**Remote-controlled toy robot with dart launcher and claw**

**Who and why**
- For children who want a robot that moves, talks, grabs and shoots. Our brand sells it online, so it travels as a single parcel and gets reviewed the same evening.
- Cheap to middle price: cost counts in every piece.
- 100,000 a year.

**What it does**
- A standing humanoid with a wireless remote that works from 4 m.
- Glides at 0.15 m/s or more on hard floors, turns on the spot, and can also "walk" with legs that visibly step.
- Each arm rises from hanging to straight ahead within 1 s and stays up without draining the battery.
- One arm fires soft-tipped darts, one per key press: at least four before reloading, reaching a target 1 m away.
- The other arm has a claw that opens and shuts. It is for show and lifts nothing.
- Lit eyes, speech, and a visor that stays where a child puts it.

**Limits**
- Arms down: 400 mm high, 330 mm wide, 150 mm deep.
- Robot and remote together: 1.4 kg.
- Two hours of play per charge; full charge within 4 hours from 5 V USB. Our lead has a micro-B plug with a 10.6 x 8.5 mm overmould.
- The remote takes two AAA cells, up to 10.5 x 44.5 mm.

**Safety and rough use**
- EN 71-1 and EN IEC 62115. No dart over 0.08 J; nails and the like must not fire.
- Claw tips press with 1 N at most.
- An arm forced forward or back gives way at 5 N or less at its far end, unharmed.
- Stands on a 5° slope with both arms raised.
- Arrives built, and works after 0.8 m drops in its carton.
- Dry rooms, 5 to 35 °C.

**Maker**
- A general toy factory: plastics and rubber moulding, blow moulding, die casting, sewing, painting, printing and assembly. Local suppliers do metal pressing, wire, turned parts, plating, electronics and packaging.

**Design reasoning**

**What the brief asks of each joint**

I budget 1.0 kg for the robot (head 50 g, body 290, arms 140 and 130, legs 140, feet 250) and 120 g for the remote.

- **Arm held level:** 0.14 kg x 9.81 x 0.1 m = 0.14 N m.
- **Foot on a 5° slope:** 0.86 N of weight plus about 0.5 N of rolling drag, shared by two feet on 15 mm wheels, is 0.010 N m each.
- **Tipping:** both arms out put 0.27 kg about 95 mm forward, which moves the centre of mass 26 mm forward at about 180 mm height. A 5° slope adds 16 mm.

**Four choices that shape the robot**

| Task | Taken | Rejected | Why it loses |
|---|---|---|---|
| Moving | A motor in each foot, free-swinging legs | Balanced walking | Each foot's inner edge is 11.5 mm from the middle. The weight must shift further than that sideways at every step, which needs extra driven joints |
| Raising arms | Worm drive, 389:1 | The feet's 81:1 spur gearbox | Rated 0.037 to 0.05 N m against 0.14, and nothing in it locks when power is off |
| Repeat shots | Five-chamber barrel, one striker | A sprung barrel for each dart | Five springs and catches, left cocked in a child's hands |
| Claw | Motor opens, spring shuts | Motor both ways | 0.095 N m over half a turn and 7 mm is 43 N, or 3.1 N at each tip |

**Legs that step without motors**

Hip and ankle are 121 mm apart and swing ±10°, so a foot steps 21 mm each way. A rod inside the leg, 14 mm behind the hip and ankle pivots, makes a parallelogram from pelvis to foot and keeps the sole parallel to the body. Alone, that would let both legs lean the same way and the body sink. A rocker in the pelvis couples them in opposite phase, and two springs centre it.

Both foot motors together glide the robot, in turn they make it step, and opposed they turn it. The front axle is 38 mm ahead of the ankle. On the slope the centre of mass passes it, so a skid under each toe, 60 to 64 mm ahead and 0.7 mm off the floor, catches the robot.

**One gearbox, four places**

Feet, claw and launcher share a spur gearbox with four 30:10 stages and a size 130 motor. One set of moulds then serves 400,000 gearboxes a year.

| Axis | Needs, N m | Rated, N m |
|---|---|---|
| Foot | 0.010 | 0.037 |
| Claw: 4.0 N x 3.5 mm, plus friction 0.2 at 8 mm | 0.020 | 0.037 |
| Launcher: 5.9 N on a ramp of 1.7 mm/rad, plus friction 0.2 at 9.8 mm | 0.022 | 0.05 |
| Shoulder | 0.14 | 0.2 |

**Shoulders that give way**

A worm holds the arm without current. It would also pass a child's push straight into the teeth, so the last gear drives the hub through face teeth with 45° flanks, pressed by 20.5 N. With friction of 0.2 they slip at 20.5 N x 8.15 mm mean radius x 1.5 = 0.25 N m, rising to 0.27 as the spring shortens by 1.2 mm. That is above the 0.2 rating and below the motor's 0.31. A lever on the hub stops the arm at 0 and 100°, so the wires in its bore cannot be wound up.

**A launcher meant to fire only its own darts**

One cam turn steps the barrel, draws the striker back 9 mm and drops it. The spring (0.45 mm wire, 34 coils, 0.275 N/mm) pushes with 3.4 to 5.9 N, so a stroke holds at most 4.6 N x 9 mm = 42 mJ. A fixed 1.8 mm pin stands in each breech, inside the hollow dart. The forked striker passes it and hits only the dart's rim.

**Claw**

A slanted cam pushes a slider down 7 mm and opens three fingers. The return spring gives at most 4.8 N: 4.8 / 3 x 13.2 / 60 = 0.35 N at each tip, or 1.06 N if one finger alone is held open. A sprung collar yields when a hand squeezes the open fingers.

**Pieces, materials and processes**

| Pieces | Material | Process |
|---|---|---|
| Shells, waist, knees, soles, fingers, trim, gear cases, barrel, launcher frame | ABS | Injection moulding |
| Visor, windows, lenses, wrist, palm, muzzle ring | PC | Injection moulding |
| Pinions, worms, output and middle gears, hubs, cams, rocker, leg rods, wheels, claw guide and collar, detent, stop levers | Acetal | Injection moulding |
| Compound and clutch gears, striker, slider, plunger | PA6 | Injection moulding |
| Tyres, dart tips | TPE | Injection moulding |
| Dart shafts | ABS | Sawn from extruded tube |
| Key mat | Silicone | Pressed onto carbon pills |
| Hip and rod shafts | Bolt steel 23MnB4, hardened | Cold heading |
| Axles, output shafts, ankle and finger pins | Steel C10C | Cold heading |
| Springs | Spring steel | Coiling |
| Remote's cell contacts | Phosphor bronze | Stamping |
| Boards | FR4 | Machine placed |

At this volume moulds pay for themselves. Limbs and body are mostly half shells with 1.8 mm walls and cored screw bosses; the sculpted skins carry 1.5° of draft at the seam. In the shoulder, acetal and nylon gears alternate, so like never runs on like.

**Power, wires and bought parts**

- Bought: motors, cell, speaker, switches, screws, clips and dowel pins.
- Four motors at 0.83 A and two at 1.15 A make 5.6 A, or 5.8 A with the lamps. Fuse, switch and supply lead are chosen for 6 A, with two cores to each pole.
- Each leg carries two wires and each arm six. Six 1 mm cores bundle to 3 mm. The arm's plug housing goes on after the cores have passed the hub.
- Infrared suits a toy that is always in view. The receiver sits behind the face window, and the clear amber visor lets the signal through when it is down. Foam washers give the visor its friction.

**Assembly and service**

1. Build gearboxes, feet and legs. Push the legs onto the pelvis shafts, clip them, and close the pelvis round the waist.
2. Load the open back with power board, speaker, shoulder drives, head and arms.
3. Plug the leads into the main board in the open waist, then close back and chest round it.
4. Fit the cell last. Its cover has captive screws, and its plug can be drawn out through a window in the bay.

**Check against the brief**

| Target | Verdict |
|---|---|
| Size | Met: about 350 x 292 x 130 mm of the 400 x 330 x 150 allowed |
| 1.4 kg | Met by the mass budget, 1.12 kg; to be weighed |
| 0.15 m/s | Met: 800°/s on 15 mm wheels is 0.21 m/s |
| Turning, stepping | To be tested |
| Arm level in 1 s, stays up | Met: 90° at 135°/s takes 0.67 s; the worm holds it |
| Four shots | Met: five |
| Lit eyes, speech | Lamps behind the face window and a 28 mm speaker; brightness and loudness to be tested |
| 1 m range | To be tested; estimate 1.3 m |
| 0.08 J | Met: 0.042 J at most |
| Nails do not fire | Not shown for thin ones: round the pin (4.66 - 1.8) / 2 = 1.4 mm stays open, where the striker's prongs can hit a thinner nail. Pin and prongs must be reshaped to prevent that, then tested |
| Claw tips 1 N | Missed narrowly: 0.35 N with all three loaded, but 1.06 N on one held open alone. A claw spring 54 mm long when free, not 58, takes off 4 mm x 0.2 N/mm = 0.8 N and leaves 4.0 x 13.2 / 60 = 0.88 N; whether it still shuts the claw has to be tested. As the claw opens, the collar's spring pushes with up to 11.2 mm x 0.40 N/mm = 4.5 N, which is 4.5 x 13.2 / 60 = 0.99 N on one tip held shut, so that has to be measured too |
| Arm yields by 5 N | Missed when a hanging arm is forced back or a raised one past 100°, as the stop lever blocks it; elsewhere 0.27 N m / 0.155 m = 1.7 N at the dart tips, less at the claw, plus under 1 N for the arm's own weight. The stop lever must give way too, on a spring between it and the hub that yields within the 5 N, clutch and arm's weight included, yet holds against the drive's 0.27 N m, as the controller finds the arm's ends by the motor stalling there; its room, its force, its travel and the twist that the wires bear have to be worked out |
| 5° slope | To be tested; the centre of mass is about 42 mm forward, 47 once the robot has tipped onto the skid at 60. Nothing locks the feet, so whether their idle motors hold 0.86 N x 15 mm / 2 = 0.006 N m each against rolling has to be measured; if not, the axles need added friction, as braking through the bridges only slows the roll |
| Two hours' play | To be tested: 1.5 Ah allows 0.75 A on average, and two foot motors draw 0.64 A at rated torque, which leaves little for arms, lamps and speech |
| Charge in 4 h | To be tested: 1.5 Ah / 0.58 A = 2.6 h plus the taper |
| USB plug, AAA cells | Met: 11 x 13 mm notch for the 10.6 x 8.5 plug; bay 51 mm long and 10.6 deep for cells of 44.5 x 10.5, with sprung contacts 42 mm apart when free |
| 4 m remote range, visor friction | To be tested, the range also from behind, as the receiver faces forward |
| Arrives built | Met: robot and remote leave the line complete |
| Carton drops, temperature range, both standards | To be tested |
| Cost | Not costed; pieces, moulds and labour still need pricing |

**Where it is weak**

- The waist stands on the pelvis by a 28 x 18 mm neck. A hard push on a leg loads it most, and I have not proved it: its bending stress has to be worked out before release.
- The slip torque moves with friction, so it and the face teeth's wear have to be measured over many slips, and an arm pushed past its travel loads the stop lever, not the clutch.
- The small spur gears have little overlap once all play is taken up: a contact ratio just over 1.05, to be checked on moulded gears.
- The open claw passes the swinging leg by about 2 mm, by estimate; the true gap must be taken from the model.
- The soles clear the floor by 2 mm and their skids by 0.7, so carpet is out.

The model that follows still has the longer claw spring and the rigid stop levers. Both break safety limits that you set, so the robot can't be released until both are changed and tried, nor until thin nails are kept from the striker.

design.py (build123d, millimetres) builds the pieces and their assembly, and ends with product, the parts list, where each made piece names the folder of its shop programs. Its other words: bodies: what moves as one, the first standing still; joins: how the copies of a body hold; joints: a tree, each at 0 in the pose drawn; stops: copies that meet at the end of a range; loops: pins that close a linkage; couples: gears, screws, belts and cables; followers: pushed along until they touch; rolls: how it runs on the floor; springs: their two ends; cables: drawn only; order: each copy with the way it comes from, and how far; show: about six seconds of the product at work; along: threaded on before the wire is fixed; beside: lies by the product; limbs: a latch, tab or flap that bends as part of its piece; yearly: how many are made in a year; spec: the ratings, loads, sizes and flows of such a product; drives: what moves each axis; tools: tool points with their payload. Part 1 of 4:

FILE: design.py
"""Remote-controlled toy robot with dart launcher and claw, and its remote.

Shells are drawn with Z up and part on Y = 0; side -1 is the half towards -Y. Outlines are (x, z) or (x, z, corner radius).
"""

import math
from functools import cache

from build123d import *


# ---------------------------------------------------------------- axes
WHEEL_R = 15
ANKLE_Z, HIP_Z, SHOULDER_Z, EAR_Z = 51, 172, 275, 312
LEG_X, FOOT_X = 48, 53  # seams of the leg and of the foot
ROD_OFFSET = 14  # the parallel rod's pivots behind hip and ankle
LEG_SWING, ARM_SWING, VISOR_SWING, FINGER_SWING = 10, 100, 87, 31.5
ELBOW = (103, 0, 243)
ARM_LEAN, ELBOW_BEND = 26, 28
ELBOW_ROLL = {1: 38, -1: 56}  # the way each elbow bends, about the upper arm; 1 is the robot's left
FOREARM_TWIST = {1: 14, -1: 9}
REMOTE_AT = (-253, -160, 0)

# ---------------------------------------------------------------- moulding
WALL, RIB, GAP = 1.8, 1.3, 0.1
DRAFT, SHELL_DRAFT, PIN_DRAFT, PILOT_DRAFT = 1.0, 1.5, 0.7, 0.55
PIN_REACH = 10  # the longest core pin, in diameters
PAST = 1.5  # bodies reach this far over the parting before they are trimmed
FAR = 400

# ---------------------------------------------------------------- skins: z, x0, x1, depth to -Y, depth to +Y, fullness; a repeated row is a crease
HEAD = ((294.5, -22, 22, 25, 21, 2.7), (297, -25, 25, 28, 24, 2.7), (303, -27.5, 27.5, 30.5, 28, 2.5), (312, -28.5, 28.5, 31, 30.5, 2.3), (322, -27.5, 27.5, 29.5, 29.5, 2.2),
        (331, -23.5, 23.5, 25, 25, 2.1), (338, -17, 17, 18, 18, 2), (343, -7.5, 7.5, 8, 8, 2))
TORSO = ((208, -34, 34, 29, 26, 2.6), (218, -38, 38, 33, 29, 2.6), (227, -45, 45, 37, 31.5, 2.6), (237, -52, 52, 40.5, 34, 2.6), (247, -54, 54, 43, 36, 2.7), (262, -54, 54, 44, 37, 2.8),
         (275, -52, 52, 41.5, 37, 2.8), (285, -46.5, 46.5, 34.5, 34, 2.7), (293, -38, 38, 24, 28, 2.6))
WAIST = ((207.7, -31, 31, 24.5, 22, 2.6), (218, -35, 35, 28.5, 25.5, 2.6), (227, -42, 42, 32, 28, 2.6), (237, -49, 49, 35.5, 30.5, 2.6), (247.5, -51.3, 51.3, 37, 32, 2.6))
PELVIS = ((154, -17, 17, 15.5, 16.5, 2.8), (158, -24.5, 24.5, 21, 22, 3.2), (164, -30, 30, 24.5, 25, 4), (174, -30.5, 30.5, 27, 27, 4.5), (196, -30.5, 30.5, 26, 25, 4.5))
GIRDLE = ((191, -37.5, 37.5, 30, 29, 3.2), (200, -35, 35, 29, 27.5, 3), (207.5, -34, 34, 28, 26, 2.7))
POD = ((237, 62, 70, 6, 6, 2.2, 2.2), (240, 59.5, 72.5, 12, 12, 2.6, 2.2), (248, 57.5, 77.5, 19, 19, 3.6, 2.2), (262, 57.5, 87.5, 26, 26, 4, 2.2), (281, 57.5, 97.5, 29, 29, 4, 2.3),
       (295, 57.5, 101, 27, 27, 3.6, 2.4), (305, 58.5, 96.5, 22, 22, 3, 2.4), (312, 63, 89, 14.5, 14.5, 2.4, 2.2), (315.5, 70, 82, 6.5, 6.5, 2, 2))
# The left leg: X forward, +Y outward from its seam.
THIGH = ((117, -23, 21, 26, 20, 3.4), (121, -26, 24, 29, 23, 3.4), (121, -26, 24, 29, 23, 3.4), (135, -27, 25, 29, 22.5, 3.4), (150, -27.5, 25, 28.5, 19, 3.4), (170, -26, 22, 27, 14.5, 3.4),
         (181, -21.5, 17, 25, 12, 3.2), (187, -14, 11.5, 22, 9.5, 3), (190, -6, 5, 18, 6, 2.8))
SHIN = ((30, -29, 28, 27, 33, 3), (52, -30, 30, 29, 35, 3), (65, -30, 29, 29, 35, 2.8), (78, -29, 26, 28, 30.5, 2.7), (91, -27, 23.5, 27.5, 23.5, 2.7), (105, -27, 24, 27, 24, 2.8),
        (105, -27, 24, 27, 24, 2.8), (111, -24, 21, 23, 20, 2.8))
FOOT = ((2, -48, 67, 37, 37, 3, 3), (7.5, -52, 73, 40.5, 40.5, 3, 2.8), (16.5, -54, 76, 41.5, 41.5, 3, 2.7), (16.5, -54, 76, 41.5, 41.5, 3, 2.7), (28, -53, 73.5, 40.5, 40.5, 3, 2.6),
        (38, -51, 67, 36, 36, 3, 2.6), (46.5, -48, 58, 29.5, 29.5, 3, 2.6), (53, -44, 47, 22, 22, 3, 2.6))
# Forearms: radius, z from the elbow; a third number lets an arc pass through the point.
CLAW_ARM = ((21, 2), (26, -3), (27, -15), (29.5, -16), (32.3, -48, 0), (30.5, -75), (27, -82), (26.5, -92), (23, -97))
GUN_ARM = ((22.5, -6), (27, -9), (28, -13), (30, -15), (32.5, -44, 0), (31.5, -73), (27.5, -79), (26.8, -95), (25, -97))

# ---------------------------------------------------------------- screws: thread, pilot, clearance hole, boss, well for the head
SCREW, SMALL = (2.6, 2.05, 2.9, 5.5, 5.5), (2.2, 1.75, 2.5, 4.6, 4.8)
SCREW_L, LONG_L, SMALL_L, SUNK_HEAD = 8, 12, 6.5, (3.8, 1.1)
CAPTIVE_L, CAPTIVE_WAIST, CAPTIVE_CLIP = 10, 6, (1.5, 4, 0.4)  # the cell covers' screws stay in them (EN IEC 62115) by a DIN 6799 1.5 clip on a waist of that length
SEAT, SOCKET = 1.8, 1.0  # floor under a screw's head; how far the opposite boss enters
PEG = 3
HEAD_SCREWS = ((-13, 300.5, -3), (13, 300.5, -3), (0, 336.5, 0))
TORSO_SCREWS = tuple((s * x, z, y) for s in (-1, 1) for x, z, y in ((52, 293, 1.2), (52, 257, 1.2), (43, 242.5, -6)))
PELVIS_SCREWS = ((-24, 198, -4), (24, 198, -4), (0, 162, -3))
POD_SCREWS = ((67, 253, 0), (78, 301, -3))
THIGH_SCREWS, SHIN_SCREWS = ((12, 161, -3),), ((7, 72, 9.5),)  # and two each through the knee
FOOT_SCREWS = ((61, 11, 7), (-5, 12, 18), (-43, 34, 2.5))
CLAW_SCREWS = ((-19.5, -11, 0), (19.5, -11, 0), (-19.5, -86, 0), (19.5, -86, 0))
GUN_SCREWS = ((-24.5, -35, 0), (24.5, -35, 0), (-19.5, -86, 0), (19.5, -86, 0))
UPPER_SCREWS, CLAMP_AT, LOOM_D = ((0, 35, 0),), (6, 22), 3.2  # the upper arm's halves clamp the loom

# ---------------------------------------------------------------- gears
MODULE, HEAVY_MODULE, SHIFT, BACKLASH = 0.5, 0.7, 0.35, 0.05  # with all play taken up, the contact ratio stays over 1.05
PINION_T, WHEEL_T, BIG_T = 10, 30, 36
PIN, RUNNING, PRESSED = 2, 2.1, 1.92  # gear pins and shafts, and the bores on them
FACE, GEAR_L, LAYER = 2.2, 5.8, 2.95
MOTOR_D, MOTOR_FLATS, MOTOR_L, MOTOR_BOSS = 20.1, 15.1, 25, 6.1  # size 130
# Spur gearbox of feet, claw and launcher, 81:1: output on Z, the motor's face on Z = 0
CENTRES = MODULE * (PINION_T + WHEEL_T) / 2
BOX_END, BOX_TOP, BOX_WALL, BOX_R, EAR_T = 2.2, 16.6, 1.3, 8.4, 3
BOX_EARS = ((-29, 8), (-7, -5))
BOX_PIN_L, OUTPUT_L, BOX_NOSE = 15, 45, 14
THRUST_RING, THRUST_H = (3.6, 5), 0.4  # under the output gear: its radii and height
SPUR_PEAK = 0.095  # N m at the bridge's limit of 0.83 A, which keeps the teeth under 36 MPa
# Shoulder drive, 389:1: hub on Z, the case's floor on Z = 0
DRIVE_X, DRIVE_TURN, DRIVE_TOP, CASE_WALL = 9.5, 15, 23.9, 1.5
WORM_D, WORM_FROM, WORM_L = 5, 3, 10
MOTOR_AT = (-5.5, -19, MOTOR_FLATS / 2)
WORM_WHEEL_AT = (-15, MOTOR_AT[1] + WORM_D / 2 + MODULE * (WHEEL_T / 2 - SHIFT) + 0.1)
WORM_WHEEL_Z = MOTOR_AT[2] - FACE / 2
MIDDLE_CENTRES, CLUTCH_CENTRES = (m * (PINION_T + BIG_T) / 2 for m in (MODULE, HEAVY_MODULE))
CLUTCH_Z, CLUTCH_FACE, DOG_H, DOGS = 16.6, 4, 1.2, 8
HUB_D, HUB_SHAFT, HUB_BORE, HUB_NECK, HUB_GRIP_X = 15, 10, 6, 12, 62.7
HUB_PLAY, HUB_LID_PLAY = 0.12, 0.25
DRIVE_SCREWS = ((16.4, -5.6), (-15.5, -26), (-28.2, -3))
DRIVE_LUGS = ((41, 286.6), (41, 262))
STOP_Z, STOP_W, STOP_REACH, KEY_W, KEYWAY_R = 41, 8.2, 15.05, 3, 6.25  # the stop lever on the hub; its reach is to the torso's bosses above and below

# ---------------------------------------------------------------- head and torso
FACE_OPENING = ((0, 303.2), (9, 303.4), (18.5, 306, 3), (21, 314), (21, 325.5, 4), (15.5, 334, 5), (5.7, 338), (5.7, 333.5), (0, 333.5))
VISOR_R, VISOR_FRONT, VISOR_BACK = 38, 64, 122  # its edges, in degrees up from straight ahead
VISOR = ((12, 30.6), (19, 29.3), (26, 25.8), (31.5, 21))  # radius, x
EAR_D, EAR_POST, EAR_X = 21.5, 6, 29
WINDOW_Y, EYE_BOARD_Y, EYE_SCREWS, EYE_PILOT = 8, -15, ((-15, 310), (15, 310)), 14
NECK = (5.5, 9)
COLLAR_T = 1.3
COWL = ((30.5, 57.1), (29, 47.5), (25, 41, 0), (14, 35.5))
CHEST_EDGE = ((0, 210.5), (6, 210.5), (11, 213.5), (12.5, 217), (16.5, 222.5), (26, 227), (44, 236.5), (52, 247))
BACK_EDGE = ((0, 211), (30, 211), (39, 227), (45, 237), (52, 247))
YOKE = ((0, 230.5), (6, 230.5), (9.5, 240), (16.5, 246.5, 9), (16.5, 261, 9), (12.5, 265), (13.5, 269.5), (25, 278.5), (36.5, 289), (34, 296), (21, 296), (13, 287, 6), (0, 282, 16))
YOKE_SUNK, YOKE_PEGS = 2.4, ((0, 235.5), (-17, 279), (17, 279))
STERNUM = ((0, 208), (4.5, 208), (6, 230), (0, 230))
DIMPLES = ((39.5, 280, 3.4), (34.7, 275.6, 3.1), (30.3, 272.2, 2.8))
BUTTON_Z, LENS_D, BEZEL_D, BUTTON_TRAVEL, BUTTON_PLAY = 254, 19, 25, 0.25, 0.15
BUTTON_BOARD_Y, BUTTON_SCREWS = -32, ((-15.5, BUTTON_Z), (15.5, BUTTON_Z))
PACK, PACK_Y = ((0, 214.5), (31, 214.5, 5), (39.5, 246, 8), (39.5, 290, 5), (0, 290)), 50
CELL, CELL_Z = (51.5, 34, 8), 269.5
COVER_T, COVER_SCREWS = 1.6, ((-32.3, CELL_Z), (32.3, CELL_Z))
SPEAKER_AT, SPEAKER_D = (-13.5, 233), 28
POWER_Y, POWER_SCREWS = 40, ((6.5, 222), (26.8, 228))
SWITCH_AT, USB_AT, CHARGE_LAMP_AT = (6.8, 243.5), (19, 221.4), (27, 233.5)
MAIN_Z, MAIN_SCREWS = 224.5, ((-26, 0), (26, 0))
WAIST_NECK, WAIST_RIM = (14, 9), 251.5
BOARD_T = 1.6
BELT = ((0, 167.5), (17, 182.5), (18.5, 191.6), (42, 191.6), (42, 199.6), (11, 199.6), (9.5, 191.5, 5), (0, 184.5, 6))
PELVIS_SEAMS = (((9.5, 156.5), (17.5, 181)), ((28, 171.5), (24, 184), (20, 186.5)))  # of the groin plate and the hips
BELT_PEGS = ((0, 177), (-15.5, 195.5), (15.5, 195.5))

# ---------------------------------------------------------------- legs, inside
SHAFT_D, ANKLE_PIN_L = 3, 36  # the ankle's pins
HIP_SHAFT_D, HIP_SHAFT_L, CLIP_GROOVE, CLIP_Y = 4, 130, 3.2, 15
ROD_SHAFT_L, ROD_SHAFT_POINT, ROD_SEAT = 116, 1, (24.5, 29.5)  # of the hip shaft's wire; from and to in x of its seat in the pelvis
ROD_W, ROD_EYE_L, ROD_FUNNEL, ROD_GUIDE_Z = 5.6, 7.6, 1.1, 153
HIP_FACE, HIP_STOP_L = -16.5, 7.5  # the thigh's flat against the pelvis; the length of shaft that its stop bears on
ROCKER_Z, ROCKER_T, ROCKER_END, ROCKER_SPRING_X, ROCKER_SPRING_Y = 184, 4, 32.6, 21, (2.5, 18.5)
ROCKER_PLAN = ((0, -3.8), (4, -3.8), (13, -3.1), (21, -2.3), (27, -1.6), (32.5, -1.2), (32.5, 1.2), (27, 1.6), (21, 2.3), (13, 3.1), (4, 3.8), (0, 3.8))
LEG_WIRE_Z, LEG_WIRE_SLOT = 164, (8, 5.4)  # passes a JST PH plug of 5.8 x 4.5
THIGH_PLATE, THIGH_PEGS = ((0, 133), (10, 133, 3), (15, 141, 3), (12, 175, 3), (7, 182, 3), (0, 182)), ((0, 147), (0, 163))
PLATE_ENDS = ((0, 189), (22, 176), (40, 147), (12, 124), (0, 124))  # y, z: the chamfers above and below
KNEE_Z, KNEE_R, ANKLE_R, SEAM = 118, 12, 16.5, (0.8, 0.4)  # the seam across knee caps and ankles: width, depth
KNEE_X, KNEE_HALF, KNEE_WEB, KNEE_PEGS = (-19.5, 15), 13, 2, ((-5, 123.5), (5, 123.5))
KNEE_MIDDLE, KNEE_REACH, KNEE_SEATS, KNEE_SCREWS = 114, 31, (4, 28.5), ((7, 18), (-4, 26))  # its end, seats and screws, up and down from its middle
KNEE_FACE, ANKLE_FACE, TOWER = {-1: 29.4, 1: 23.4}, {-1: 34.5, 1: 41}, 9
AXLE_X, IDLE_X, TRACK, IDLE_TRACK, WHEEL_W, RIM_R = 38, -28, 26.5, 17, 6, 12
AXLE_L, IDLE_L, AXLE_BORE, FOOT_BOX_Y = 68, 48, 2.25, -5.7
SOLE, SOLE_Z = ((-41, 0), (-40.5, 21.3), (-15, 21.3), (24, 31.5), (50, 31.5), (56, 14), (65, 6), (65.2, 0)), (2, 3.5)
SADDLE = ((41, 70), (35, 47, 8), (25, 31.5, 8), (-22, 31.5, 8), (-36, 44, 8), (-42, 70))
TOE_SLOTS, SKID_Z = (8, 23), 0.7

# ---------------------------------------------------------------- arms
POD_CAP, CAP_PEGS = ((68, 322), (69.5, 297), (71, 288.5, 6), (82, 284, 9), (91.5, 291, 8), (96.5, 308, 8), (95, 322)), ((76, 293), (86, 297))
UPPER_R, UPPER_L, NECK_L, NECK_DIAGONAL, WRIST_SHOULDER = 13, 44, 2.05, 18, 5.65
NECK_PLAY = 0.15  # on each side of the rib in a neck's groove; the rib's draft takes up half of it
DISC_Z, DISC_X = {1: -52, -1: -47}, 33.6
ARM_BOARD_Y, ARM_BOARD_SCREWS = 17, ((-8.5, -86), (8.5, -86))
PANEL, PANEL_PEGS, BADGE_Z = (-23.5, 23.5, -74.5, -27.5, 9), ((-13, -66), (13, -66), (0, -32)), -49.5
GUN_RIB = ((0, -93), (5.5, -93), (9.5, -78), (12, -52), (11, -31), (9, -30), (8.5, -19), (0, -19))
GUN_RIB_SIDE = ((0, -10), (-32, -10), (-34.5, -30), (-36, -31.5), (-41.5, -55), (-40.5, -60), (-37, -84), (-28, -95), (0, -95))
STUD_X, STUD_Z, SCOOP_R, SCOOP_AXIS = (12.6, 16.4), -45, 5.5, ((18, -30.7), (27.5, -26.2))  # the studs beside the rib, and the scoops beside them
GUN_RIB_PEGS, GUN_WINDOW = ((0, -38), (0, -54)), ((0, -83), (3, -83), (5.5, -77), (5.5, -63.5), (3.5, -60.5), (0, -60.5))
# Launcher, inside
CHAMBERS, DART_CIRCLE, DART_D, DART_L, TIP_L = 5, 10, 4.5, 65, 14
BARREL_R, BARREL_Z, MUZZLE_Z, FRAME_Z = 13.3, -61, -113, (-60.3, -58.5)
CAM_ANGLE, CAM_R, GUN_BOX_Z = 43, 10.7, -13.5 - BOX_TOP
CAM_OFFSET = BARREL_R / math.cos(math.pi / CHAMBERS)
RAMP_Z, RAMP_LIFT, RAMP_SWEEP, PARKED_LIFT = -54, 9, 300, 3.3
INDEX_ANGLE, SWITCH_ANGLE, DETENT_ANGLE, SWITCH_PRESS = 160, 310, 223, 0.8
GUARD_D, GUARD_L, GUARD_BAR = 1.8, 8, (1, 0.9)  # a fixed pin in each breech, inside the hollow dart, keeps nails and the like from the striker (EN 71-1); its bar's width and height
DART_Z = BARREL_Z - 0.5
STRIKER_D, STRIKER_TOP, DETENT_EYE, DETENT_PEG = 6.4, -28, (17, -16), (22, -15)
DETENT_NOSE, DETENT_ARM, DETENT_LEAD_IN = BARREL_R + 0.5, (0.7, 1.5), 0.6  # the nose as moulded, deeper than it sits in its slot; the arm's thickness at nose and eye
SPRING_POCKET_D, SPRING_POCKET_Z, SPRING_LEAD_IN = 4.5, -37, 0.8  # over the cocked striker, its bore narrows to guide the spring
# Claw, inside
FINGER_ANGLES, PIVOT_R, PIVOT_Z, LEVER = (-83, 37, 157), 20, -108, (-13.2, 3.5)
SWASH_X, SWASH_R, SWASH_Z, CLAW_BOX_Z = 8, 12.5, -73, -16 - BOX_TOP
PLUNGER_D, PLUNGER_Z, COLLAR_L = 8.8, -88.6, 3
SLIDER_D, GUIDE_Z, POST_R, PALM_Z, CLAW_SWITCH_Z = 6.6, (-95.2, -93.5), 13.4, -116, -67.5
FINGER = ((6, -6.5), (8.3, -18.5), (8.3, -29), (-8, -53), (-10.5, -60), (-15.5, -58), (-12.5, -49), (-3.5, -26), (-5.5, -7.5))
FINGER_WIDTHS = ((6, 0), (6, -30), (4.9, -52), (4.1, -52.3), (3.9, -57), (2.7, -57.3), (2.6, -62))  # half width, z: it steps down twice at the tip
KNUCKLE_BLOCK, FINGER_DIMPLE = ((7.3, -19.5), (9.8, -20), (11.2, -23), (10, -29.5), (6.4, -31.5), (5.6, -30.5)), (-9.1, -49.5)
KNUCKLE, FINGER_PEG, FINGER_PIN_L, FINGER_SLOT = (2.5, -24), (-4, -40), 10, 6.2

# ---------------------------------------------------------------- wiring
LIGHT_LEAD, SUPPLY_LEAD = (2, 5.7, 3.7, 1), (2.5, 9.8, 4.6, 1.3)  # plug's pitch and height, solder holes' pitch, wire: JST PH (2 A) with 26 AWG; JST XH (3 A) with 22 AWG, two cores to a pole
PLUGS = {"right wheels": (-20, -16.5, 2), "right shoulder": (-12.5, -16.5, 2), "button": (-4, -16.5, 3), "claw": (8.5, -16.5, 6), "left wheels": (20, -16.5, 2),  # on the main board: x, y, pins
         "speaker": (-20.4, 17.5, 2), "launcher": (-9.2, 17.5, 6), "eye": (4, 17.5, 4), "left shoulder": (9.3, 10, 2), "power": (16.6, 17.3, 4)}
WIRE_HOLES = {"power": (-0.6, 230.5, 4, -90), "button": (12.7, -9, 3, 0), "eye": (0, 308.3, 4, 0), "arm": (0, -80, 2, 0)}  # on the small boards: x, y, holes, turn
CELL_PLUG = (-20.9, 238.3, 5)
ROUTES = {  # of the left side where there are two; in the foot and in the arm's pieces, in their own coordinates
    "pelvis": ((21, -19, 240), (20.5, -27, 238), (15, -21.5, 218), (17, -7.5, 213.5), (7, -3, 207), (13.5, -7, 189), (14.5, -11, 177.5), (24, -1, 164)),
    "leg": ((36, -1, 164), (42, 8, 157), (43, 12, 146), (43, 12, 114), (43, 12, 82), (48, 8, 70)),
    "foot": ((-7, 0, 59), (-7, 0, 34), (1, 13, 22), (5, 21, 16)),
    "shoulder motor": ((11, 19, 243), (1, 22, 252), (5, 28, 259)),
    "chest": ((6, -13, 241), (-6, -4, 266), (-2, -5, 275), (10, 0, 275)),
    "pod": ((40, 0, 275), (65, 2, 274), (69.5, 1, 279), (71.5, 0.5, 290.5), (79.5, 1, 291)),
    "upper arm": ((0, 0, 45), (3, 0, 40.5), (6.3, 1, 36), (CLAMP_AT[0], 0, CLAMP_AT[1] + 4), (CLAMP_AT[0], 0, CLAMP_AT[1] - 4), (1, -2, 4)),
    "claw": ((0, -2, -9.5), (0, 11, -14.5), (-8.5, 14, -26), (-14, 14, -43)),
    "claw motor": ((-25, 7, -48), (-26, 0, -59)),
    "claw lamp": ((-7, 17, -54), (-1, 26, -73)),
    "claw cam": ((-18, 16, -54), (-16, 11, -64)),
    "launcher": ((2, 1, -6.5), (-4, 0, -12), (-16, -6, -14), (-16.5, -1, -34)),
    "launcher motor": ((-21.5, 5, -45.5), (-22.5, 7.5, -55)),
    "launcher lamp": ((-21, 9, -46), (-19, 12, -60), (-11, 18, -67), (-5, 25, -75)),
    "launcher cam": ((-10, -12, -36), (10, -17, -38), (22, -7, -46)),
    "eye": ((3, 15, 243), (0, 9, 262), (0, 5, 284), (0, 0, 297), (0, -4, 306)),
    "button": ((-2, -19, 240), (6, -23, 244.5)),
    "speaker": ((-19.5, 21, 241), (-17, 30, 245.5), (-14.5, 35.5, 239), (-13.5, 36, 229)),
    "power": ((16.6, 19.5, 242), (9.5, 29, 246.5), (2, 34.5, 242)),
    "cell": ((22.5, 36, 256.5),),
}

# ---------------------------------------------------------------- springs: wire, outside diameter, active coils, free length
CLUTCH_SPRING, ROCKER_SPRING, STRIKER_SPRING, CLAW_SPRING = (1, 12.2, 4.5, 27.5), (1.2, 7.2, 7.5, 17.5), (0.45, 4, 34, 42), (0.4, 3.8, 33, 58)
RELIEF_SPRING = (0.5, 8.6, 3, 15)

# ---------------------------------------------------------------- remote
REMOTE = ((0, 4.2), (32, 4.2), (38, 0), (65, 0, 3), (75, 11.5, 4), (67.5, 57, 6), (70, 70, 4), (59.5, 85.4, 4), (35, 85.4), (32, 83), (0, 83))
FACEPLATE = ((0, 15), (53, 15), (60, 24.5), (50.5, 75, 4), (0, 75))
BUMPER, CORNER_SEAM = ((33, 87), (37.5, 82), (56.4, 82), (64, 70.7), (60.8, 58.3), (62.7, 47), (76, 47), (76, 87)), ((44.8, -0.6), (47.3, 3.7), (62.7, 3.7), (66.4, 6.7), (70, 3.2))
REMOTE_DEPTH = {-1: 10, 1: 14}
REMOTE_SCREWS = tuple((s * x, z, 0) for s in (-1, 1) for x, z in ((56, 77), (65.5, 12)))
REMOTE_BOARD_Y, REMOTE_BOARD_SCREWS = -6.9, tuple((s * x, z) for s in (-1, 1) for x, z in ((58.5, 62), (46, 9)))
PAD_X, PAD_Z, KEY_ROWS = 33, 58.3, ((38.3, (9, 33)), (29.8, (24.7, 41.2)), (21.3, (8.2, 24.7, 41.2)))
MAT_T, KEY_H, KEY_TRAVEL, PILL_D, PILL_T = 1, 4.4, 0.8, 4, 0.6
WEB_TOP, WEB_UNDER = ((0.75, MAT_T), (0, 1.55)), ((0.65, 0.7), (-0.1, 1.25))  # a key's web from foot to key: beyond the key's outline, height over the board
STATUS_LAMP, EMITTER_Z, EMITTER_LEADS = (0, 70.5), 77.5, (-1.27, 1.27)
AAA, AAA_Y, AAA_ZS = (10.3, 44.3), 6.5, (36.5, 48)
DOOR_SCREWS = ((-30.5, 42.25), (30.5, 42.25))
CONTACT_W, CONTACT_T, CONTACT_BEND, CONTACT_LEGS = 4, 0.3, 25, (6.9, 4.9, 3.6)  # as it sits against a cell
CONTACT_FREE = 16  # degrees that its first bend is made further: the crests stand 42 apart without a cell, for LR03 cells of 43.3 to 44.5
CONTACT_R = 3 * CONTACT_T


# ================================================================ shapes that many pieces share
def tan(degrees):
    return math.tan(math.radians(degrees))


def polar(r, degrees):
    return r * math.cos(math.radians(degrees)), r * math.sin(math.radians(degrees))


def both(points):
    """An outline from its right half, which starts and ends on the middle line."""
    half = [p for k, p in enumerate(points) if p[0] or p[1] != points[1 if k == 0 else -2][1]]
    return [*half, *((-p[0], *p[1:]) for p in reversed(half) if p[0])]


def oblong(x0, x1, z0, z1, r=0):
    return [(x0, z0, r), (x1, z0, r), (x1, z1, r), (x0, z1, r)]


def band(line, width):
    """The outline of a seam of that width along a line."""
    flat, left, right = [Vector(p) for p in line], [], []
    for k, p in enumerate(flat):
        a, b = ((flat[i + 1] - flat[i]).normalized() for i in (max(k - 1, 0), min(k, len(flat) - 2)))
        aside = Vector(a.Y + b.Y, -a.X - b.X) * (width / 2 / (1 + a.dot(b)))
        left, right = [*left, tuple(p + aside)[:2]], [tuple(p - aside)[:2], *right]
    return left + right


def outline(points, place, grow=0.0):
    """A closed wire through points with rounded corners, grown outward; place turns (u, v) into a point in space."""
    flat = [Vector(p[0], p[1]) for p in points]
    turn = math.copysign(1, sum(a.cross(b).Z for a, b in zip(flat, flat[1:] + flat[:1])))
    corners = []
    for k, p in enumerate(flat):
        a, b = (p - flat[k - 1]).normalized(), (flat[(k + 1) % len(flat)] - p).normalized()
        p += Vector(a.Y + b.Y, -a.X - b.X) * (turn * grow / (1 + a.dot(b)))
        r = points[k][2] if len(points[k]) > 2 else 0
        if not r:
            corners.append([p])
            continue
        r, half_angle = max(r + grow * turn * math.copysign(1, a.cross(b).Z), 0.2), math.acos(a.dot(b)) / 2
        corners.append([p - a * r * math.tan(half_angle), p + (b - a).normalized() * r * (1 / math.cos(half_angle) - 1), p + b * r * math.tan(half_angle)])
    corners, edges = [[place(p.X, p.Y) for p in corner] for corner in corners], []
    for corner, following in zip(corners, corners[1:] + corners[:1]):
        if len(corner) == 3:
            edges.append(Edge.make_three_point_arc(*corner))
        edges.append(Edge.make_line(corner[-1], following[0]))
    return Wire(edges)


PLACES = {"X": lambda w: lambda u, v: Vector(w, u, v), "Y": lambda w: lambda u, v: Vector(u, w, v), "Z": lambda w: lambda u, v: Vector(u, v, w)}


def prism(points, start, end, draft=0.0, grow=0.0, along="Y"):
    """An outline drawn out from start to end, narrowing by the draft angle (widening, if that is negative)."""
    base = outline(points, PLACES[along](start), grow)
    if not draft:
        return Solid.extrude(Face(base), PLACES[along](end - start)(0, 0))
    return Solid.make_loft([base, outline(points, PLACES[along](end), grow - tan(draft) * abs(end - start))], ruled=True)


def rod(at, d, start, end, draft=0.0, along="Y"):
    """A round post of diameter d at start, narrowing towards end by the draft angle."""
    seam = PLACES[along](0)(*polar(1, 37))
    plane = Plane(PLACES[along](start)(*at), x_dir=seam, z_dir=PLACES[along](end - start)(0, 0))
    length = abs(end - start)
    return Solid.make_cone(d / 2, d / 2 - tan(draft) * length, length, plane) if draft else Solid.make_cylinder(d / 2, length, plane)


def block(x0, x1, y0, y1, z0, z1):
    return Solid.make_box(abs(x1 - x0), abs(y1 - y0), abs(z1 - z0), Plane((min(x0, x1), min(y0, y1), min(z0, z1))))


def beyond(side, y=0.0):
    """All that lies on the other side of the parting."""
    return block(-FAR, FAR, y, -side * FAR, -FAR, FAR)


def turned(profile, at=Plane.XY, seam=90):
    """A solid of revolution about the plane's Z from (radius, z) points; a point with a third number lies on an arc."""
    points, edges = [at.from_local_coords((*polar(p[0], seam), p[1])) for p in profile], []
    for k, p in enumerate(profile):
        if len(p) == 2:
            arc = len(profile[(k + 1) % len(profile)]) == 3
            edges.append(Edge.make_three_point_arc(*(points[(k + i) % len(points)] for i in range(3))) if arc else Edge.make_line(points[k], points[(k + 1) % len(points)]))
    return Solid.revolve(Face(Wire(edges)), 360, Axis(at.origin, at.z_dir))


def inside(profile, inset):
    """An open (radius, z) profile that runs downward, moved inward."""
    flat, out = [Vector(p[0], p[1]) for p in profile], []
    for k, p in enumerate(flat):
        a, b = (p - flat[k - 1] if k else Vector(1, 0)).normalized(), (flat[k + 1] - p if k + 1 < len(flat) else Vector(-1, 0)).normalized()
        q = p + Vector(a.Y + b.Y, -a.X - b.X) * (inset / (1 + a.dot(b)))
        out.append((q.X, q.Y, *profile[k][2:]))
    return out


def run_on(line):
    """Closes a (radius, z) line on the axis, after running its first and last stretch 2 mm further."""
    start, end = (tuple(Vector(p[:2]) + (Vector(p[:2]) - Vector(q[:2])).normalized() * 2)[:2] for p, q in (line[:2], line[:-3:-1]))
    return [(0, start[1]), start, *line[1:-1], end, (0, end[1])]


# ---------------------------------------------------------------- sculpted skins
def row_at(rows, z):
    """The row at any height, on curves that pass through the given rows and never overshoot them."""
    z = min(max(z, rows[0][0]), rows[-1][0])
    k = next(i for i in range(len(rows) - 1) if rows[i + 1][0] >= z and rows[i + 1][0] > rows[i][0])
    rate = lambda i, c: (rows[i + 1][c] - rows[i][c]) / (rows[i + 1][0] - rows[i][0]) if 0 <= i < len(rows) - 1 and rows[i + 1][0] > rows[i][0] else None
    blend = lambda p, q: q if p is None else p if q is None else 2 * p * q / (p + q) if p * q > 0 else 0
    h = rows[k + 1][0] - rows[k][0]
    t = (z - rows[k][0]) / h
    row = [(1 + 2 * t) * (1 - t) ** 2 * rows[k][c] + t * (1 - t) ** 2 * h * blend(rate(k - 1, c), rate(k, c)) + t * t * (3 - 2 * t) * rows[k + 1][c] + t * t * (t - 1) * h * blend(rate(k, c), rate(k + 1, c)) for c in range(1, len(rows[0]))]
    return [*row[:5], row[-1]]


def row_inside(rows, z, inset):
    """The row of the surface that lies inset inside the skin (outside, if negative)."""
    row = row_at(rows, z)
    near = [(row_at(rows, z + inset * math.sin(k * math.pi / 24)), inset * math.cos(k * math.pi / 24)) for k in range(-12, 13)]
    pick = min if inset > 0 else max
    return [-pick(-r[0] - d for r, d in near), *(pick(r[c] - d for r, d in near) for c in (1, 2, 3)), *row[4:]]


def quarter(t, n):
    """A quarter section of fullness n (2 an ellipse, 5 nearly square) from the parting (1, 0) to the crown (0, 1)."""
    k = (8 * 2 ** (-1 / n) - 4) / 3
    ease = lambda s: (1 - s) ** 3 + 3 * s * (1 - s) ** 2 + 3 * s * s * (1 - s) * k
    return ease(t), ease(1 - t)


def across(row, side, t, past, draft):
    """The point of a section at t, from -1 at x0 over the crown to 1 at x1: x, and the height over the parting."""
    depth, half_width = row[2 + (side > 0)] + past, (row[1] - row[0]) / 2 + tan(draft) * past
    u, v = quarter(1 - abs(t), row[4 + (t > 0)])
    return (row[0] + row[1]) / 2 + math.copysign(u, t) * (half_width - tan(draft) * depth * v), depth * v - past


def section(row, side, z, lean, past, draft):
    spot = lambda t: Vector((p := across(row, side, t, past, draft))[0], side * p[1], z + lean * p[1])
    ends = [(spot(-1 + 1e-4) - spot(-1)) * 2500, (spot(1) - spot(1 - 1e-4)) * 2500]
    return Edge.make_spline([spot(k / 4) for k in range(-4, 5)], ends, parameters=list(range(9)), scale=False)


@cache
def skin(rows, side, inset=0.0, open_ends=(False, False)):
    """A smooth solid through the rows: the half on that side, with draft on its rim and flat ends, or the whole if side is 0."""
    low, high = (rows[-k][0] + way * (-abs(inset) if is_open else inset) for k, way, is_open in zip((0, 1), (1, -1), open_ends))
    breaks = [low, *(a[0] for a, b in zip(rows, rows[1:]) if a == b and low + 1 < a[0] < high - 1), high]
    faces = []
    for z0, z1 in zip(breaks, breaks[1:]):
        fine = [z0 + (z1 - z0) * k / 100 for k in range(101)]
        sizes, run = [row_inside(rows, z, inset) for z in fine], [0]
        for a, b in zip(sizes, sizes[1:]):
            run.append(run[-1] + math.hypot(fine[1] - z0, max(abs(p - q) for p, q in zip(a[:4], b[:4]))))
        count, wires = min(max(round(run[-1] / 6), 3), 14), []
        for i in range(count + 1):
            k = min(range(101), key=lambda j: abs(run[j] - run[-1] * i / count))
            if side:
                arch = section(sizes[k], side, fine[k], tan(DRAFT) * (1 - 2 * (fine[k] - low) / (high - low)), PAST + abs(inset) / 4, SHELL_DRAFT)
                wires.append(Wire([arch, Edge.make_line(arch @ 1, arch @ 0)]))
            else:
                wires.append(Wire([section(sizes[k], -1, fine[k], 0, 0, 0), section(sizes[k], 1, fine[k], 0, 0, 0)]))
        piece = Solid.make_loft(wires).faces().sort_by(Axis.Z)
        faces += piece[z0 != low:len(piece) - (z1 != high)]
    return Solid(Shell(faces)).fix()


def barrel_skin(profile, side, inset=0.0):
    """Half of a forearm's body of revolution, with draft on its ends."""
    return turned(run_on(inside(profile, inset)), seam=-90 * side) & mound(oblong(-50, 50, profile[-1][1] - 0.45, profile[0][1] + 0.3), side, 60, inset)


# ---------------------------------------------------------------- half shells: a form gives the outer body of one side, or the body that lies an inset inside it
def hollow(form, side, wall=WALL):
    return form(side, 0).cut(form(side, wall)).cut(beyond(side))


def within(form, side, solids, inset=WALL / 2):
    """Bosses and ribs, cut off inside the wall."""
    outside = beyond(-side, side * 0.2).cut(form(side, inset))
    return [s for solid in solids for s in solid.cut(outside).solids()]


def mound(points, side, top, inset, draft=DRAFT, base=0.0):
    """An outline raised from behind the parting to the height top; it has its true size at the height base."""
    start = -PAST - abs(inset) / 4
    return prism(points, side * start, side * (top - inset), draft, tan(draft) * (base - start) - inset * math.hypot(1, tan(draft)))


def rib(x0, x1, z0, z1, side, start=0.0, end=50.0):
    """A rib that thickens from its edge at start towards the wall."""
    return prism(oblong(x0, x1, z0, z1), side * start, side * end, -PIN_DRAFT)


def pocket(body, side, inset, points, depth, base, floor=0.0, draft=1.2):
    """What sinks an outline into a body by depth, no further down than the height floor."""
    return prism(points, side * (floor - inset), side * 60, -draft, inset - tan(draft) * (base - floor + inset)).cut(body(side, inset + depth))


def layer(body, side, outer, inner, points, base, floor=0.0, draft=3, grow=0.0):
    """A trim piece: what lies between two insets of a body, inside an outline."""
    return (body(side, outer) & prism(points, side * floor, side * 60, draft, grow + tan(draft) * (base - floor))).cut(body(side, inner))


def surface_y(form, side, spot, inset=0.0):
    """The y at which a line along the pull leaves a form."""
    return side * max(side * point.Y for point, _ in form(side, inset).find_intersection_points(Axis((spot[0], 0, spot[1]), (0, 1, 0))))


def bosses(screws, side, screw=SCREW):
    """Posts that take the screws' threads."""
    return [rod((x, z), screw[3], y, side * 55, -PIN_DRAFT) for x, z, y in screws]


def pilots(form, side, screws, screw=SCREW):
    """They core the bosses down to the wall, so that these leave no sink marks."""
    reach = lambda x, z, y: min(side * (surface_y(form, side, (x, z), WALL) - y) - 0.3, PIN_REACH * screw[1])
    return [rod((x, z), screw[1], y - side * 0.2, y + side * reach(x, z, y), PILOT_DRAFT) for x, z, y in screws]


def tubes(screws, side):
    """Hollow posts that take the screws' heads."""
    return [rod((x, z), SCREW[4] + 2.4, y - side * SOCKET, side * 55, -PIN_DRAFT) for x, z, y in screws]


def wells(screws, side):
    """The holes in the tubes: a socket for the opposite boss, the screw's hole, and the well for head and driver."""
    profile = [(0, -2), (SCREW[3] / 2 + 0.3, -2), (SCREW[3] / 2 + 0.1, 0), (SCREW[2] / 2, 0), (SCREW[2] / 2, SEAT), (SCREW[4] / 2, SEAT), (SCREW[4] / 2 + 65 * tan(PIN_DRAFT), 65), (0, 65)]
    return [turned(profile, Plane((x, y, z), z_dir=(0, side, 0)), 37) for x, z, y in screws]


def countersinks(spots, y):
    """In a cover whose outside lies at y."""
    r, high = SUNK_HEAD[0] / 2 + 0.15, SUNK_HEAD[1]
    profile = [(0, 1), (r, 1), (r, r - SMALL[0] / 2 - high), (SMALL[2] / 2, (SMALL[2] - SMALL[0]) / 2 - high), (SMALL[2] / 2, -3), (0, -3)]
    return [turned(profile, Plane((x, y, z), z_dir=(0, 1, 0)), 37) for x, z in spots]


def cover_bosses(spots, y):
    """Under a cover whose outside lies at y."""
    return [rod(spot, SMALL[3], y - CAPTIVE_L - 2, y - COVER_T - 0.5, -DRAFT) for spot in spots]


def cover_pilots(spots, y):
    """Room for the clip and for the screw's waist, then the pilot: the thread is free before the clip lifts the cover."""
    recess, r = -COVER_T - CAPTIVE_CLIP[2] - 0.2, CAPTIVE_CLIP[1] / 2 + 0.15
    profile = [(0, 0), (r, 0), (r, recess), (SMALL[2] / 2, recess), (SMALL[2] / 2 - 0.05, -CAPTIVE_WAIST), (SMALL[1] / 2, -CAPTIVE_WAIST - 0.2), (SMALL[1] / 2, -CAPTIVE_L - 0.8), (0, -CAPTIVE_L - 0.8)]
    return [turned(profile, Plane((x, y, z), z_dir=(0, 1, 0)), 37) for x, z in spots]


def screw_places(screws, side, seat=SEAT):
    """Screws whose heads lie on that side."""
    return [Plane((x, y + side * seat, z), z_dir=(0, side, 0)).location for x, z, y in screws]


def at_y(spots, y):
    return [(x, z, y) for x, z in spots]


def pegs(body, side, spots, inset, reach):
    """Pegs under a trim piece, from the body's surface at that inset inward."""
    tops = [surface_y(body, side, spot, inset) for spot in spots]
    return [s for spot, y in zip(spots, tops) for s in (rod(spot, PEG + 12 * tan(PIN_DRAFT), y + side * 6, y - side * reach, PIN_DRAFT) & body(side, inset)).solids()]


def peg_holes(body, side, spots, reach=9):
    return [rod(spot, PEG + 0.1, (y := surface_y(body, side, spot)) + side * 3, y - side * reach) for spot in spots]


def notch(x0, x1, z0, z1, side, depth):
    """An opening from the parting into a wall."""
    return prism(oblong(x0, x1, z0, z1), -side * 3, side * depth, 2, 3 * tan(2))


def ball_over(body, start, direction, r, depth):
    """The centre of a ball that sinks by depth into a body, where a line from start first meets it."""
    spot, normal = min(body.find_intersection_points(Axis(start, direction)), key=lambda hit: (hit[0] - Vector(start)).length)
    return spot + normal * (r - depth)


def seat_for(corners, side):
    """The notch, seen along its axis, in which a rib holds half of a square neck and keeps it from turning."""
    flat = [(x, side * y) for x, y in corners]
    cuts = [(a[0] + (b[0] - a[0]) * a[1] / (a[1] - b[1]), 0) for a, b in zip(flat, flat[1:] + flat[:1]) if a[1] * b[1] <= 0 and a[1] != b[1]]
    top = sorted([p for p in flat if p[1] > 0.01] + cuts)
    top = [top[0], *(p for p in top[1:-1] if p[1] > 0.01), top[-1]]
    return [(x, side * y) for x, y in [(top[0][0] - 0.3, -3), *top, (top[-1][0] + 0.3, -3)]]


# ---------------------------------------------------------------- gear teeth
def teeth(count, module, z0, z1, shift):
    """An involute spur gear of 20 degrees with a tooth on +X."""
    pitch, tip, root = (module * (count / 2 + k) for k in (0, (0.95 if count == PINION_T else 1) + shift, shift - 1.25))
    base, involute = pitch * math.cos(math.radians(20)), lambda a: math.tan(a) - a
    half = lambda r: math.degrees((module * (math.pi / 2 + 2 * shift * tan(20)) - BACKLASH) / (2 * pitch) + involute(math.radians(20)) - involute(math.acos(min(base / r, 1))))
    start, edges = max(base, root), []
    flank = [start, (start + tip) / 2, tip]
    for k in range(count):
        point = lambda r, way, step=0: Vector(*polar(r, 360 * (k + step) / count + way * half(r)), z0)
        edges += [Edge.make_three_point_arc(*(point(r, way) for r in flank)) for way in (-1, 1)]
        edges += [Edge.make_line(point(tip, -1), point(tip, 1)), Edge.make_line(point(root, 1), point(root, -1, 1))]
        if root < base:
            edges += [Edge.make_line(point(root, way), point(start, way)) for way in (-1, 1)]
    return Solid.extrude(Face(Wire.combine(edges)[0]), (0, 0, z1 - z0))


def meshed(turn, driver, follower, bearing):
    """The turn of a gear that meshes with a driver of that turn, in that direction from it."""
    return bearing + 180 + 180 / follower - (turn - bearing) * driver / follower


def bearing_of(a, b):
    return math.degrees(math.atan2(b[1] - a[1], b[0] - a[0]))


# ---------------------------------------------------------------- where the limbs stand
def upper_arm_place(hand):
    """Origin at the elbow, Z up the upper arm, X the way the elbow bends."""
    down, inward = Vector(hand * math.sin(math.radians(ARM_LEAN)), 0, -math.cos(math.radians(ARM_LEAN))), Vector(-hand * math.cos(math.radians(ARM_LEAN)), 0, -math.sin(math.radians(ARM_LEAN)))
    c, s = polar(1, ELBOW_ROLL[hand])
    return Plane((hand * ELBOW[0], *ELBOW[1:]), x_dir=inward * c + Vector(0, -s, 0), z_dir=-down).location


def forearm_place(hand):
    """Origin at the elbow, Z up the forearm, -Y its front."""
    bent = Plane(upper_arm_place(hand) * Rot(0, -ELBOW_BEND, 0))
    return Plane(bent.origin, x_dir=Vector(0, 1, 0).cross(bent.z_dir), z_dir=bent.z_dir).location * Rot(0, 0, hand * FOREARM_TWIST[hand])


def leg_place(hand, x=LEG_X):
    """X forward, Y towards the robot's left."""
    return Pos(hand * x, 0, 0) * Rot(0, 0, -90)


# ================================================================ spur gearbox of feet, claw and launcher: 130 motor, four stages of 30:10
def bore(d, z0, z1, lead=0.2):
    """A bore along Z with a lead-in at each end."""
    return turned([(0, z0), (d / 2 + lead, z0), (d / 2, z0 + 1.5 * lead), (d / 2, z1 - 1.5 * lead), (d / 2 + lead, z1), (0, z1)])


def make_pinion():
    with BuildPart() as part:
        add(teeth(PINION_T, MODULE, 0, 4, SHIFT))
        add(bore(PRESSED, 0, 4), mode=Mode.SUBTRACT)
    return part.part


def make_compound_gear():
    with BuildPart() as part:
        add(teeth(WHEEL_T, MODULE, 0, FACE, -SHIFT))
        add(teeth(PINION_T, MODULE, FACE, GEAR_L, SHIFT))
        add(bore(RUNNING, 0, GEAR_L), mode=Mode.SUBTRACT)
    return part.part

def make_output_gear():
    inner, outer = THRUST_RING
    with BuildPart() as part:
        add(teeth(WHEEL_T, MODULE, 0, FACE + 0.3, -SHIFT))
        add([rod((0, 0), 5, 0, LAYER, along="Z"), turned([(inner - 0.1, 0.2), (inner, -THRUST_H), (outer, -THRUST_H), (outer + 0.1, 0.2)])])
        add(bore(PRESSED, 0, LAYER), mode=Mode.SUBTRACT)
    return part.part


def gearbox_form(side, inset):
    """Gear room and motor bay; the inset is 0 outside and BOX_WALL inside."""
    end, r, motor = inset * BOX_END / BOX_WALL, BOX_R + BOX_WALL - inset, -2 * CENTRES
    flat, can = MOTOR_FLATS / 2 + GAP + BOX_WALL - inset, MOTOR_D / 2 + GAP + BOX_WALL - inset
    room = prism([(r, -r), (r, r, r - 0.5), (-CENTRES - 7, r), (motor - 4.2 - BOX_WALL + inset, 4 + BOX_WALL - inset), (motor - 4.3 - BOX_WALL + inset, -r)], -1, BOX_TOP + 1, along="Z")
    room = (room if side > 0 else room.mirror(Plane.XZ)) & prism(oblong(-40, 20, end, BOX_TOP - end), -side * (PAST + inset), side * 12, PIN_DRAFT, (PAST + inset) * tan(PIN_DRAFT))
    bay = rod((motor, 0), 2 * can, -40, 10, along="Z") & prism(oblong(motor - flat, motor + flat, -MOTOR_L - 0.2 - BOX_WALL + inset, BOX_END - 0.4 - (BOX_END - 0.5) * inset / BOX_WALL), -side * (PAST + inset), side * 12, PIN_DRAFT, (PAST + inset + 7) * tan(PIN_DRAFT))
    return room.fuse(bay) if inset < BOX_WALL else Compound([*room.solids(), *bay.solids()])


def gearbox_notches(side):
    """Bearings of the output shaft, seats of the pin and of the motor's boss, and the slot for its terminals."""
    return [rod((0, 0), RUNNING, -BOX_NOSE - 1, BOX_TOP + 1, along="Z"), rod((-CENTRES, 0), PIN + 0.04, (BOX_TOP - BOX_PIN_L) / 2 - 0.05, (BOX_TOP + BOX_PIN_L) / 2 + 0.05, along="Z"),
            rod((-2 * CENTRES, 0), MOTOR_BOSS + 0.1, -1, BOX_END + 0.5, along="Z"), notch(-2 * CENTRES - 3.5, -2 * CENTRES + 3.5, -MOTOR_L - 3, -MOTOR_L + 1, side, 8.3)]


def gearbox_half(side):
    ledge = spur_train()[-1].position.Z - THRUST_H - 0.05
    with BuildPart() as part:
        add(gearbox_form(side, 0))
        add([prism(oblong(x - 3.2 - (4 if z < 0 else 0), x + 3.2 + (2 if z > 0 else 0), z - 3.2, z + 3.2 + (2.5 if z < 0 else 0), 2.5), -side, side * EAR_T, DRAFT) for x, z in BOX_EARS])
        add([rod((0, 0), 5, 0.5, -BOX_NOSE, along="Z"), prism(oblong(-12, 0, 0.3 - BOX_NOSE, 0.5), -side, side * BOX_WALL, DRAFT)])  # the nose bears the shaft close to a cam
        add(gearbox_form(side, BOX_WALL), mode=Mode.SUBTRACT)
        add(prism(oblong(-1.8, 1.8, 1, BOX_END + LAYER - 0.05), 0, side * (BOX_R + 0.5), -PIN_DRAFT))  # keeps the second gear in its layer
        add(prism(oblong(-1.8, 1.8, ledge - RIB, ledge), side * (THRUST_RING[0] - 0.1), side * (BOX_R + 0.5), -0.5))  # bears the output's thrust, so that the second gear runs free
        add([beyond(side), *(rod(ear, SCREW[2], -4, 4) for ear in BOX_EARS)], mode=Mode.SUBTRACT)
        add(gearbox_notches(side), mode=Mode.SUBTRACT)
    return part.part


def make_gear_case():
    return gearbox_half(1)


def make_gear_lid():
    return gearbox_half(-1)


def knurled_shaft(length, d=PIN, point=0.25):
    """Wire with pointed ends, from Z = 0 down; knurled where it is pressed into a moulding."""
    with BuildPart() as part:
        Cylinder(d / 2, length, align=(Align.CENTER, Align.CENTER, Align.MAX))
        chamfer(part.edges().filter_by(GeomType.CIRCLE), point)
    return part.part


def make_output_shaft():
    return knurled_shaft(OUTPUT_L)


def make_drive_axle():
    return knurled_shaft(AXLE_L)


def make_idle_axle():
    return knurled_shaft(IDLE_L)


def spur_train():
    """Places in the gearbox of the motor, its pinion, the three compound gears and the output gear."""
    turn, places = 0, [Pos(-2 * CENTRES, 0, 0) * Rot(0, 0, 90), Pos(-2 * CENTRES, 0, BOX_END + 0.2)]
    for stage, (x, bearing) in enumerate(((-CENTRES, 0), (0, 0), (-CENTRES, 180), (0, 0))):
        turn = meshed(turn, PINION_T, WHEEL_T, bearing)
        places.append(Pos(x, 0, BOX_END + 0.2 + stage * LAYER) * Rot(0, 0, turn))
    return places


# ================================================================ shoulder drive: worm 30:1, two stages of 36:10, slip clutch, hollow hub
def middle_gear_at():
    reach = math.hypot(*WORM_WHEEL_AT)
    between = math.degrees(math.acos((reach ** 2 + CLUTCH_CENTRES ** 2 - MIDDLE_CENTRES ** 2) / (2 * reach * CLUTCH_CENTRES)))
    return polar(CLUTCH_CENTRES, bearing_of((0, 0), WORM_WHEEL_AT) - between)


def make_worm():
    lead, root, tip = math.pi * MODULE, WORM_D / 2 - 1.2 * MODULE, WORM_D / 2 + 0.9 * MODULE
    half = lambda r: lead / 4 + 0.06 + (r - WORM_D / 2) * tan(20)
    groove = Face(Wire.make_polygon([(root, 0, -half(root)), (tip + 0.1, 0, -half(tip + 0.1)), (tip + 0.1, 0, half(tip + 0.1)), (root, 0, half(root))]))
    turn = Solid.sweep(groove, Wire([Edge.make_helix(lead, lead, WORM_D / 2)]), is_frenet=True)
    with BuildPart() as part:
        add(rod((0, 0), 2 * tip, 0, WORM_L, along="Z"))
        for k in range(-1, round(WORM_L / lead) + 1):
            add(Pos(0, 0, k * lead) * turn, mode=Mode.SUBTRACT)
        add(turned([(0, -1), (PRESSED / 2 + 0.2, -1), (PRESSED / 2 + 0.2, 0), (PRESSED / 2, 0.3), (PRESSED / 2, WORM_L - 1.2), (0, WORM_L - 1.2)]), mode=Mode.SUBTRACT)
    return part.part


def make_middle_gear():
    top = CLUTCH_Z + CLUTCH_FACE + 0.3 - WORM_WHEEL_Z - LAYER
    with BuildPart() as part:
        add(teeth(BIG_T, MODULE, 0, FACE + 0.4, -SHIFT))
        add(rod((0, 0), 9.3, FACE, top - 7.5, DRAFT, "Z"))
        add(teeth(PINION_T, HEAVY_MODULE, top - 7.5, top, SHIFT))
        add(bore(RUNNING, 0, top), mode=Mode.SUBTRACT)
    return part.part


def dogs(z, way, turn):
    """Face teeth with flanks of 45 degrees, which ride over each other when the arm is forced."""
    tooth = prism([(-0.6 - DOG_H - 0.3, z - way * 0.3), (0.6 + DOG_H + 0.3, z - way * 0.3), (0.6, z + way * DOG_H), (-0.6, z + way * DOG_H)], 6.7, 9.6, along="X")
    return [Rot(0, 0, turn + 360 * k / DOGS) * tooth for k in range(DOGS)]


def make_clutch_gear():
    with BuildPart() as part:
        add(teeth(BIG_T, HEAVY_MODULE, 0, CLUTCH_FACE, -SHIFT))
        add(dogs(CLUTCH_FACE, 1, 0))
        add(bore(HUB_SHAFT + HUB_PLAY, 0, CLUTCH_FACE), mode=Mode.SUBTRACT)
    return part.part


def hub_grooves():
    """Z from and to of the clip's groove and of the square neck."""
    return (0.8, 1.85), (HUB_GRIP_X - DRIVE_X - 1.15, HUB_GRIP_X - DRIVE_X + 1.15)


def make_shoulder_hub():
    clip, neck = hub_grooves()
    flange, end, r, shaft = CLUTCH_Z + CLUTCH_FACE + DOG_H + 0.05, neck[1] + 2.2, HUB_D / 2, HUB_SHAFT / 2
    with BuildPart() as part:
        add(turned([(HUB_BORE / 2 - 0.2, -CASE_WALL), (shaft - 0.5, -CASE_WALL), (shaft - 0.2, -1), (shaft - 0.18, clip[0]), (4, clip[0]), (4, clip[1]), (shaft - 0.17, clip[1]), (shaft, flange), (10, flange), (10, DRIVE_TOP - 0.15),
                    (r, DRIVE_TOP - 0.15), (r - 0.28, end - 0.5), (r - 0.7, end), (4.9, end), (4.6, DRIVE_TOP + 3), (HUB_BORE / 2 + 0.05, DRIVE_TOP - 1)]))
        add(dogs(flange, -1, 180 / DOGS + DRIVE_TURN))
        add(prism(oblong(-12, 12, -12, 12), *neck, along="Z").cut(prism(oblong(-HUB_NECK / 2, HUB_NECK / 2, -HUB_NECK / 2, HUB_NECK / 2), 0, end, along="Z")), mode=Mode.SUBTRACT)
        add([prism(oblong(-KEY_W / 2, KEY_W / 2, s * KEYWAY_R, s * 9), STOP_Z - STOP_W / 2 - 0.1, end + 1, -0.6, along="Z") for s in (-1, 1)], mode=Mode.SUBTRACT)
    return part.part


def make_stop_lever():
    """Keyed on the hub; each flank of its point lands on a boss of the torso's front, so the arm's wires can't be wound up."""
    half = ARM_SWING / 2
    point, key = STOP_REACH / math.sin(math.radians(half)), KEY_W / 2 - 0.08
    arm = [(6, -4), (point - 4 / tan(half), -4), (point, 0), (point - 4 / tan(half), 4), (6, 4)]
    with BuildPart() as part:
        for end in (-STOP_W / 2, STOP_W / 2):
            add([rod((0, 0), HUB_D + 4.4, 0, end, PIN_DRAFT, "Z"), Rot(0, 0, 180 + half) * prism(arm, 0, end, PIN_DRAFT, along="Z")])
            add([rod((0, 0), HUB_D - 0.05, 0, end, -PIN_DRAFT, "Z"), rod(polar(12.3, 180 + half), 3.6, 0, end, -PIN_DRAFT, "Z")], mode=Mode.SUBTRACT)
            add([prism(oblong(-key, key, s * (KEYWAY_R + 0.12), s * 8.5), 0, end, PIN_DRAFT, along="Z") for s in (-1, 1)])
    return part.part


def drive_outline():
    """The inside of the case, round gears, worm and motor."""
    x, y, _ = MOTOR_AT
    return [(13.6, 13.6, 13.5), (-3, 13.6), (-26, 11.6, 9.6), (-25, -12), (-20.5, y - 4.5, 2), (x - 2, y - 4.5), (x - 2, y - 10.5), (x + MOTOR_L + 0.3, y - 10.5), (x + MOTOR_L + 0.3, y + 10.5), (13.6, y + 10.5)]


def drive_notch():
    """Lets the motor's terminals out."""
    x, y, z = MOTOR_AT
    return prism(oblong(x + MOTOR_L - 1, x + MOTOR_L + 4, y - 8.3, y + 8.3), DRIVE_TOP + 1, z - 3.4, 1, along="Z")
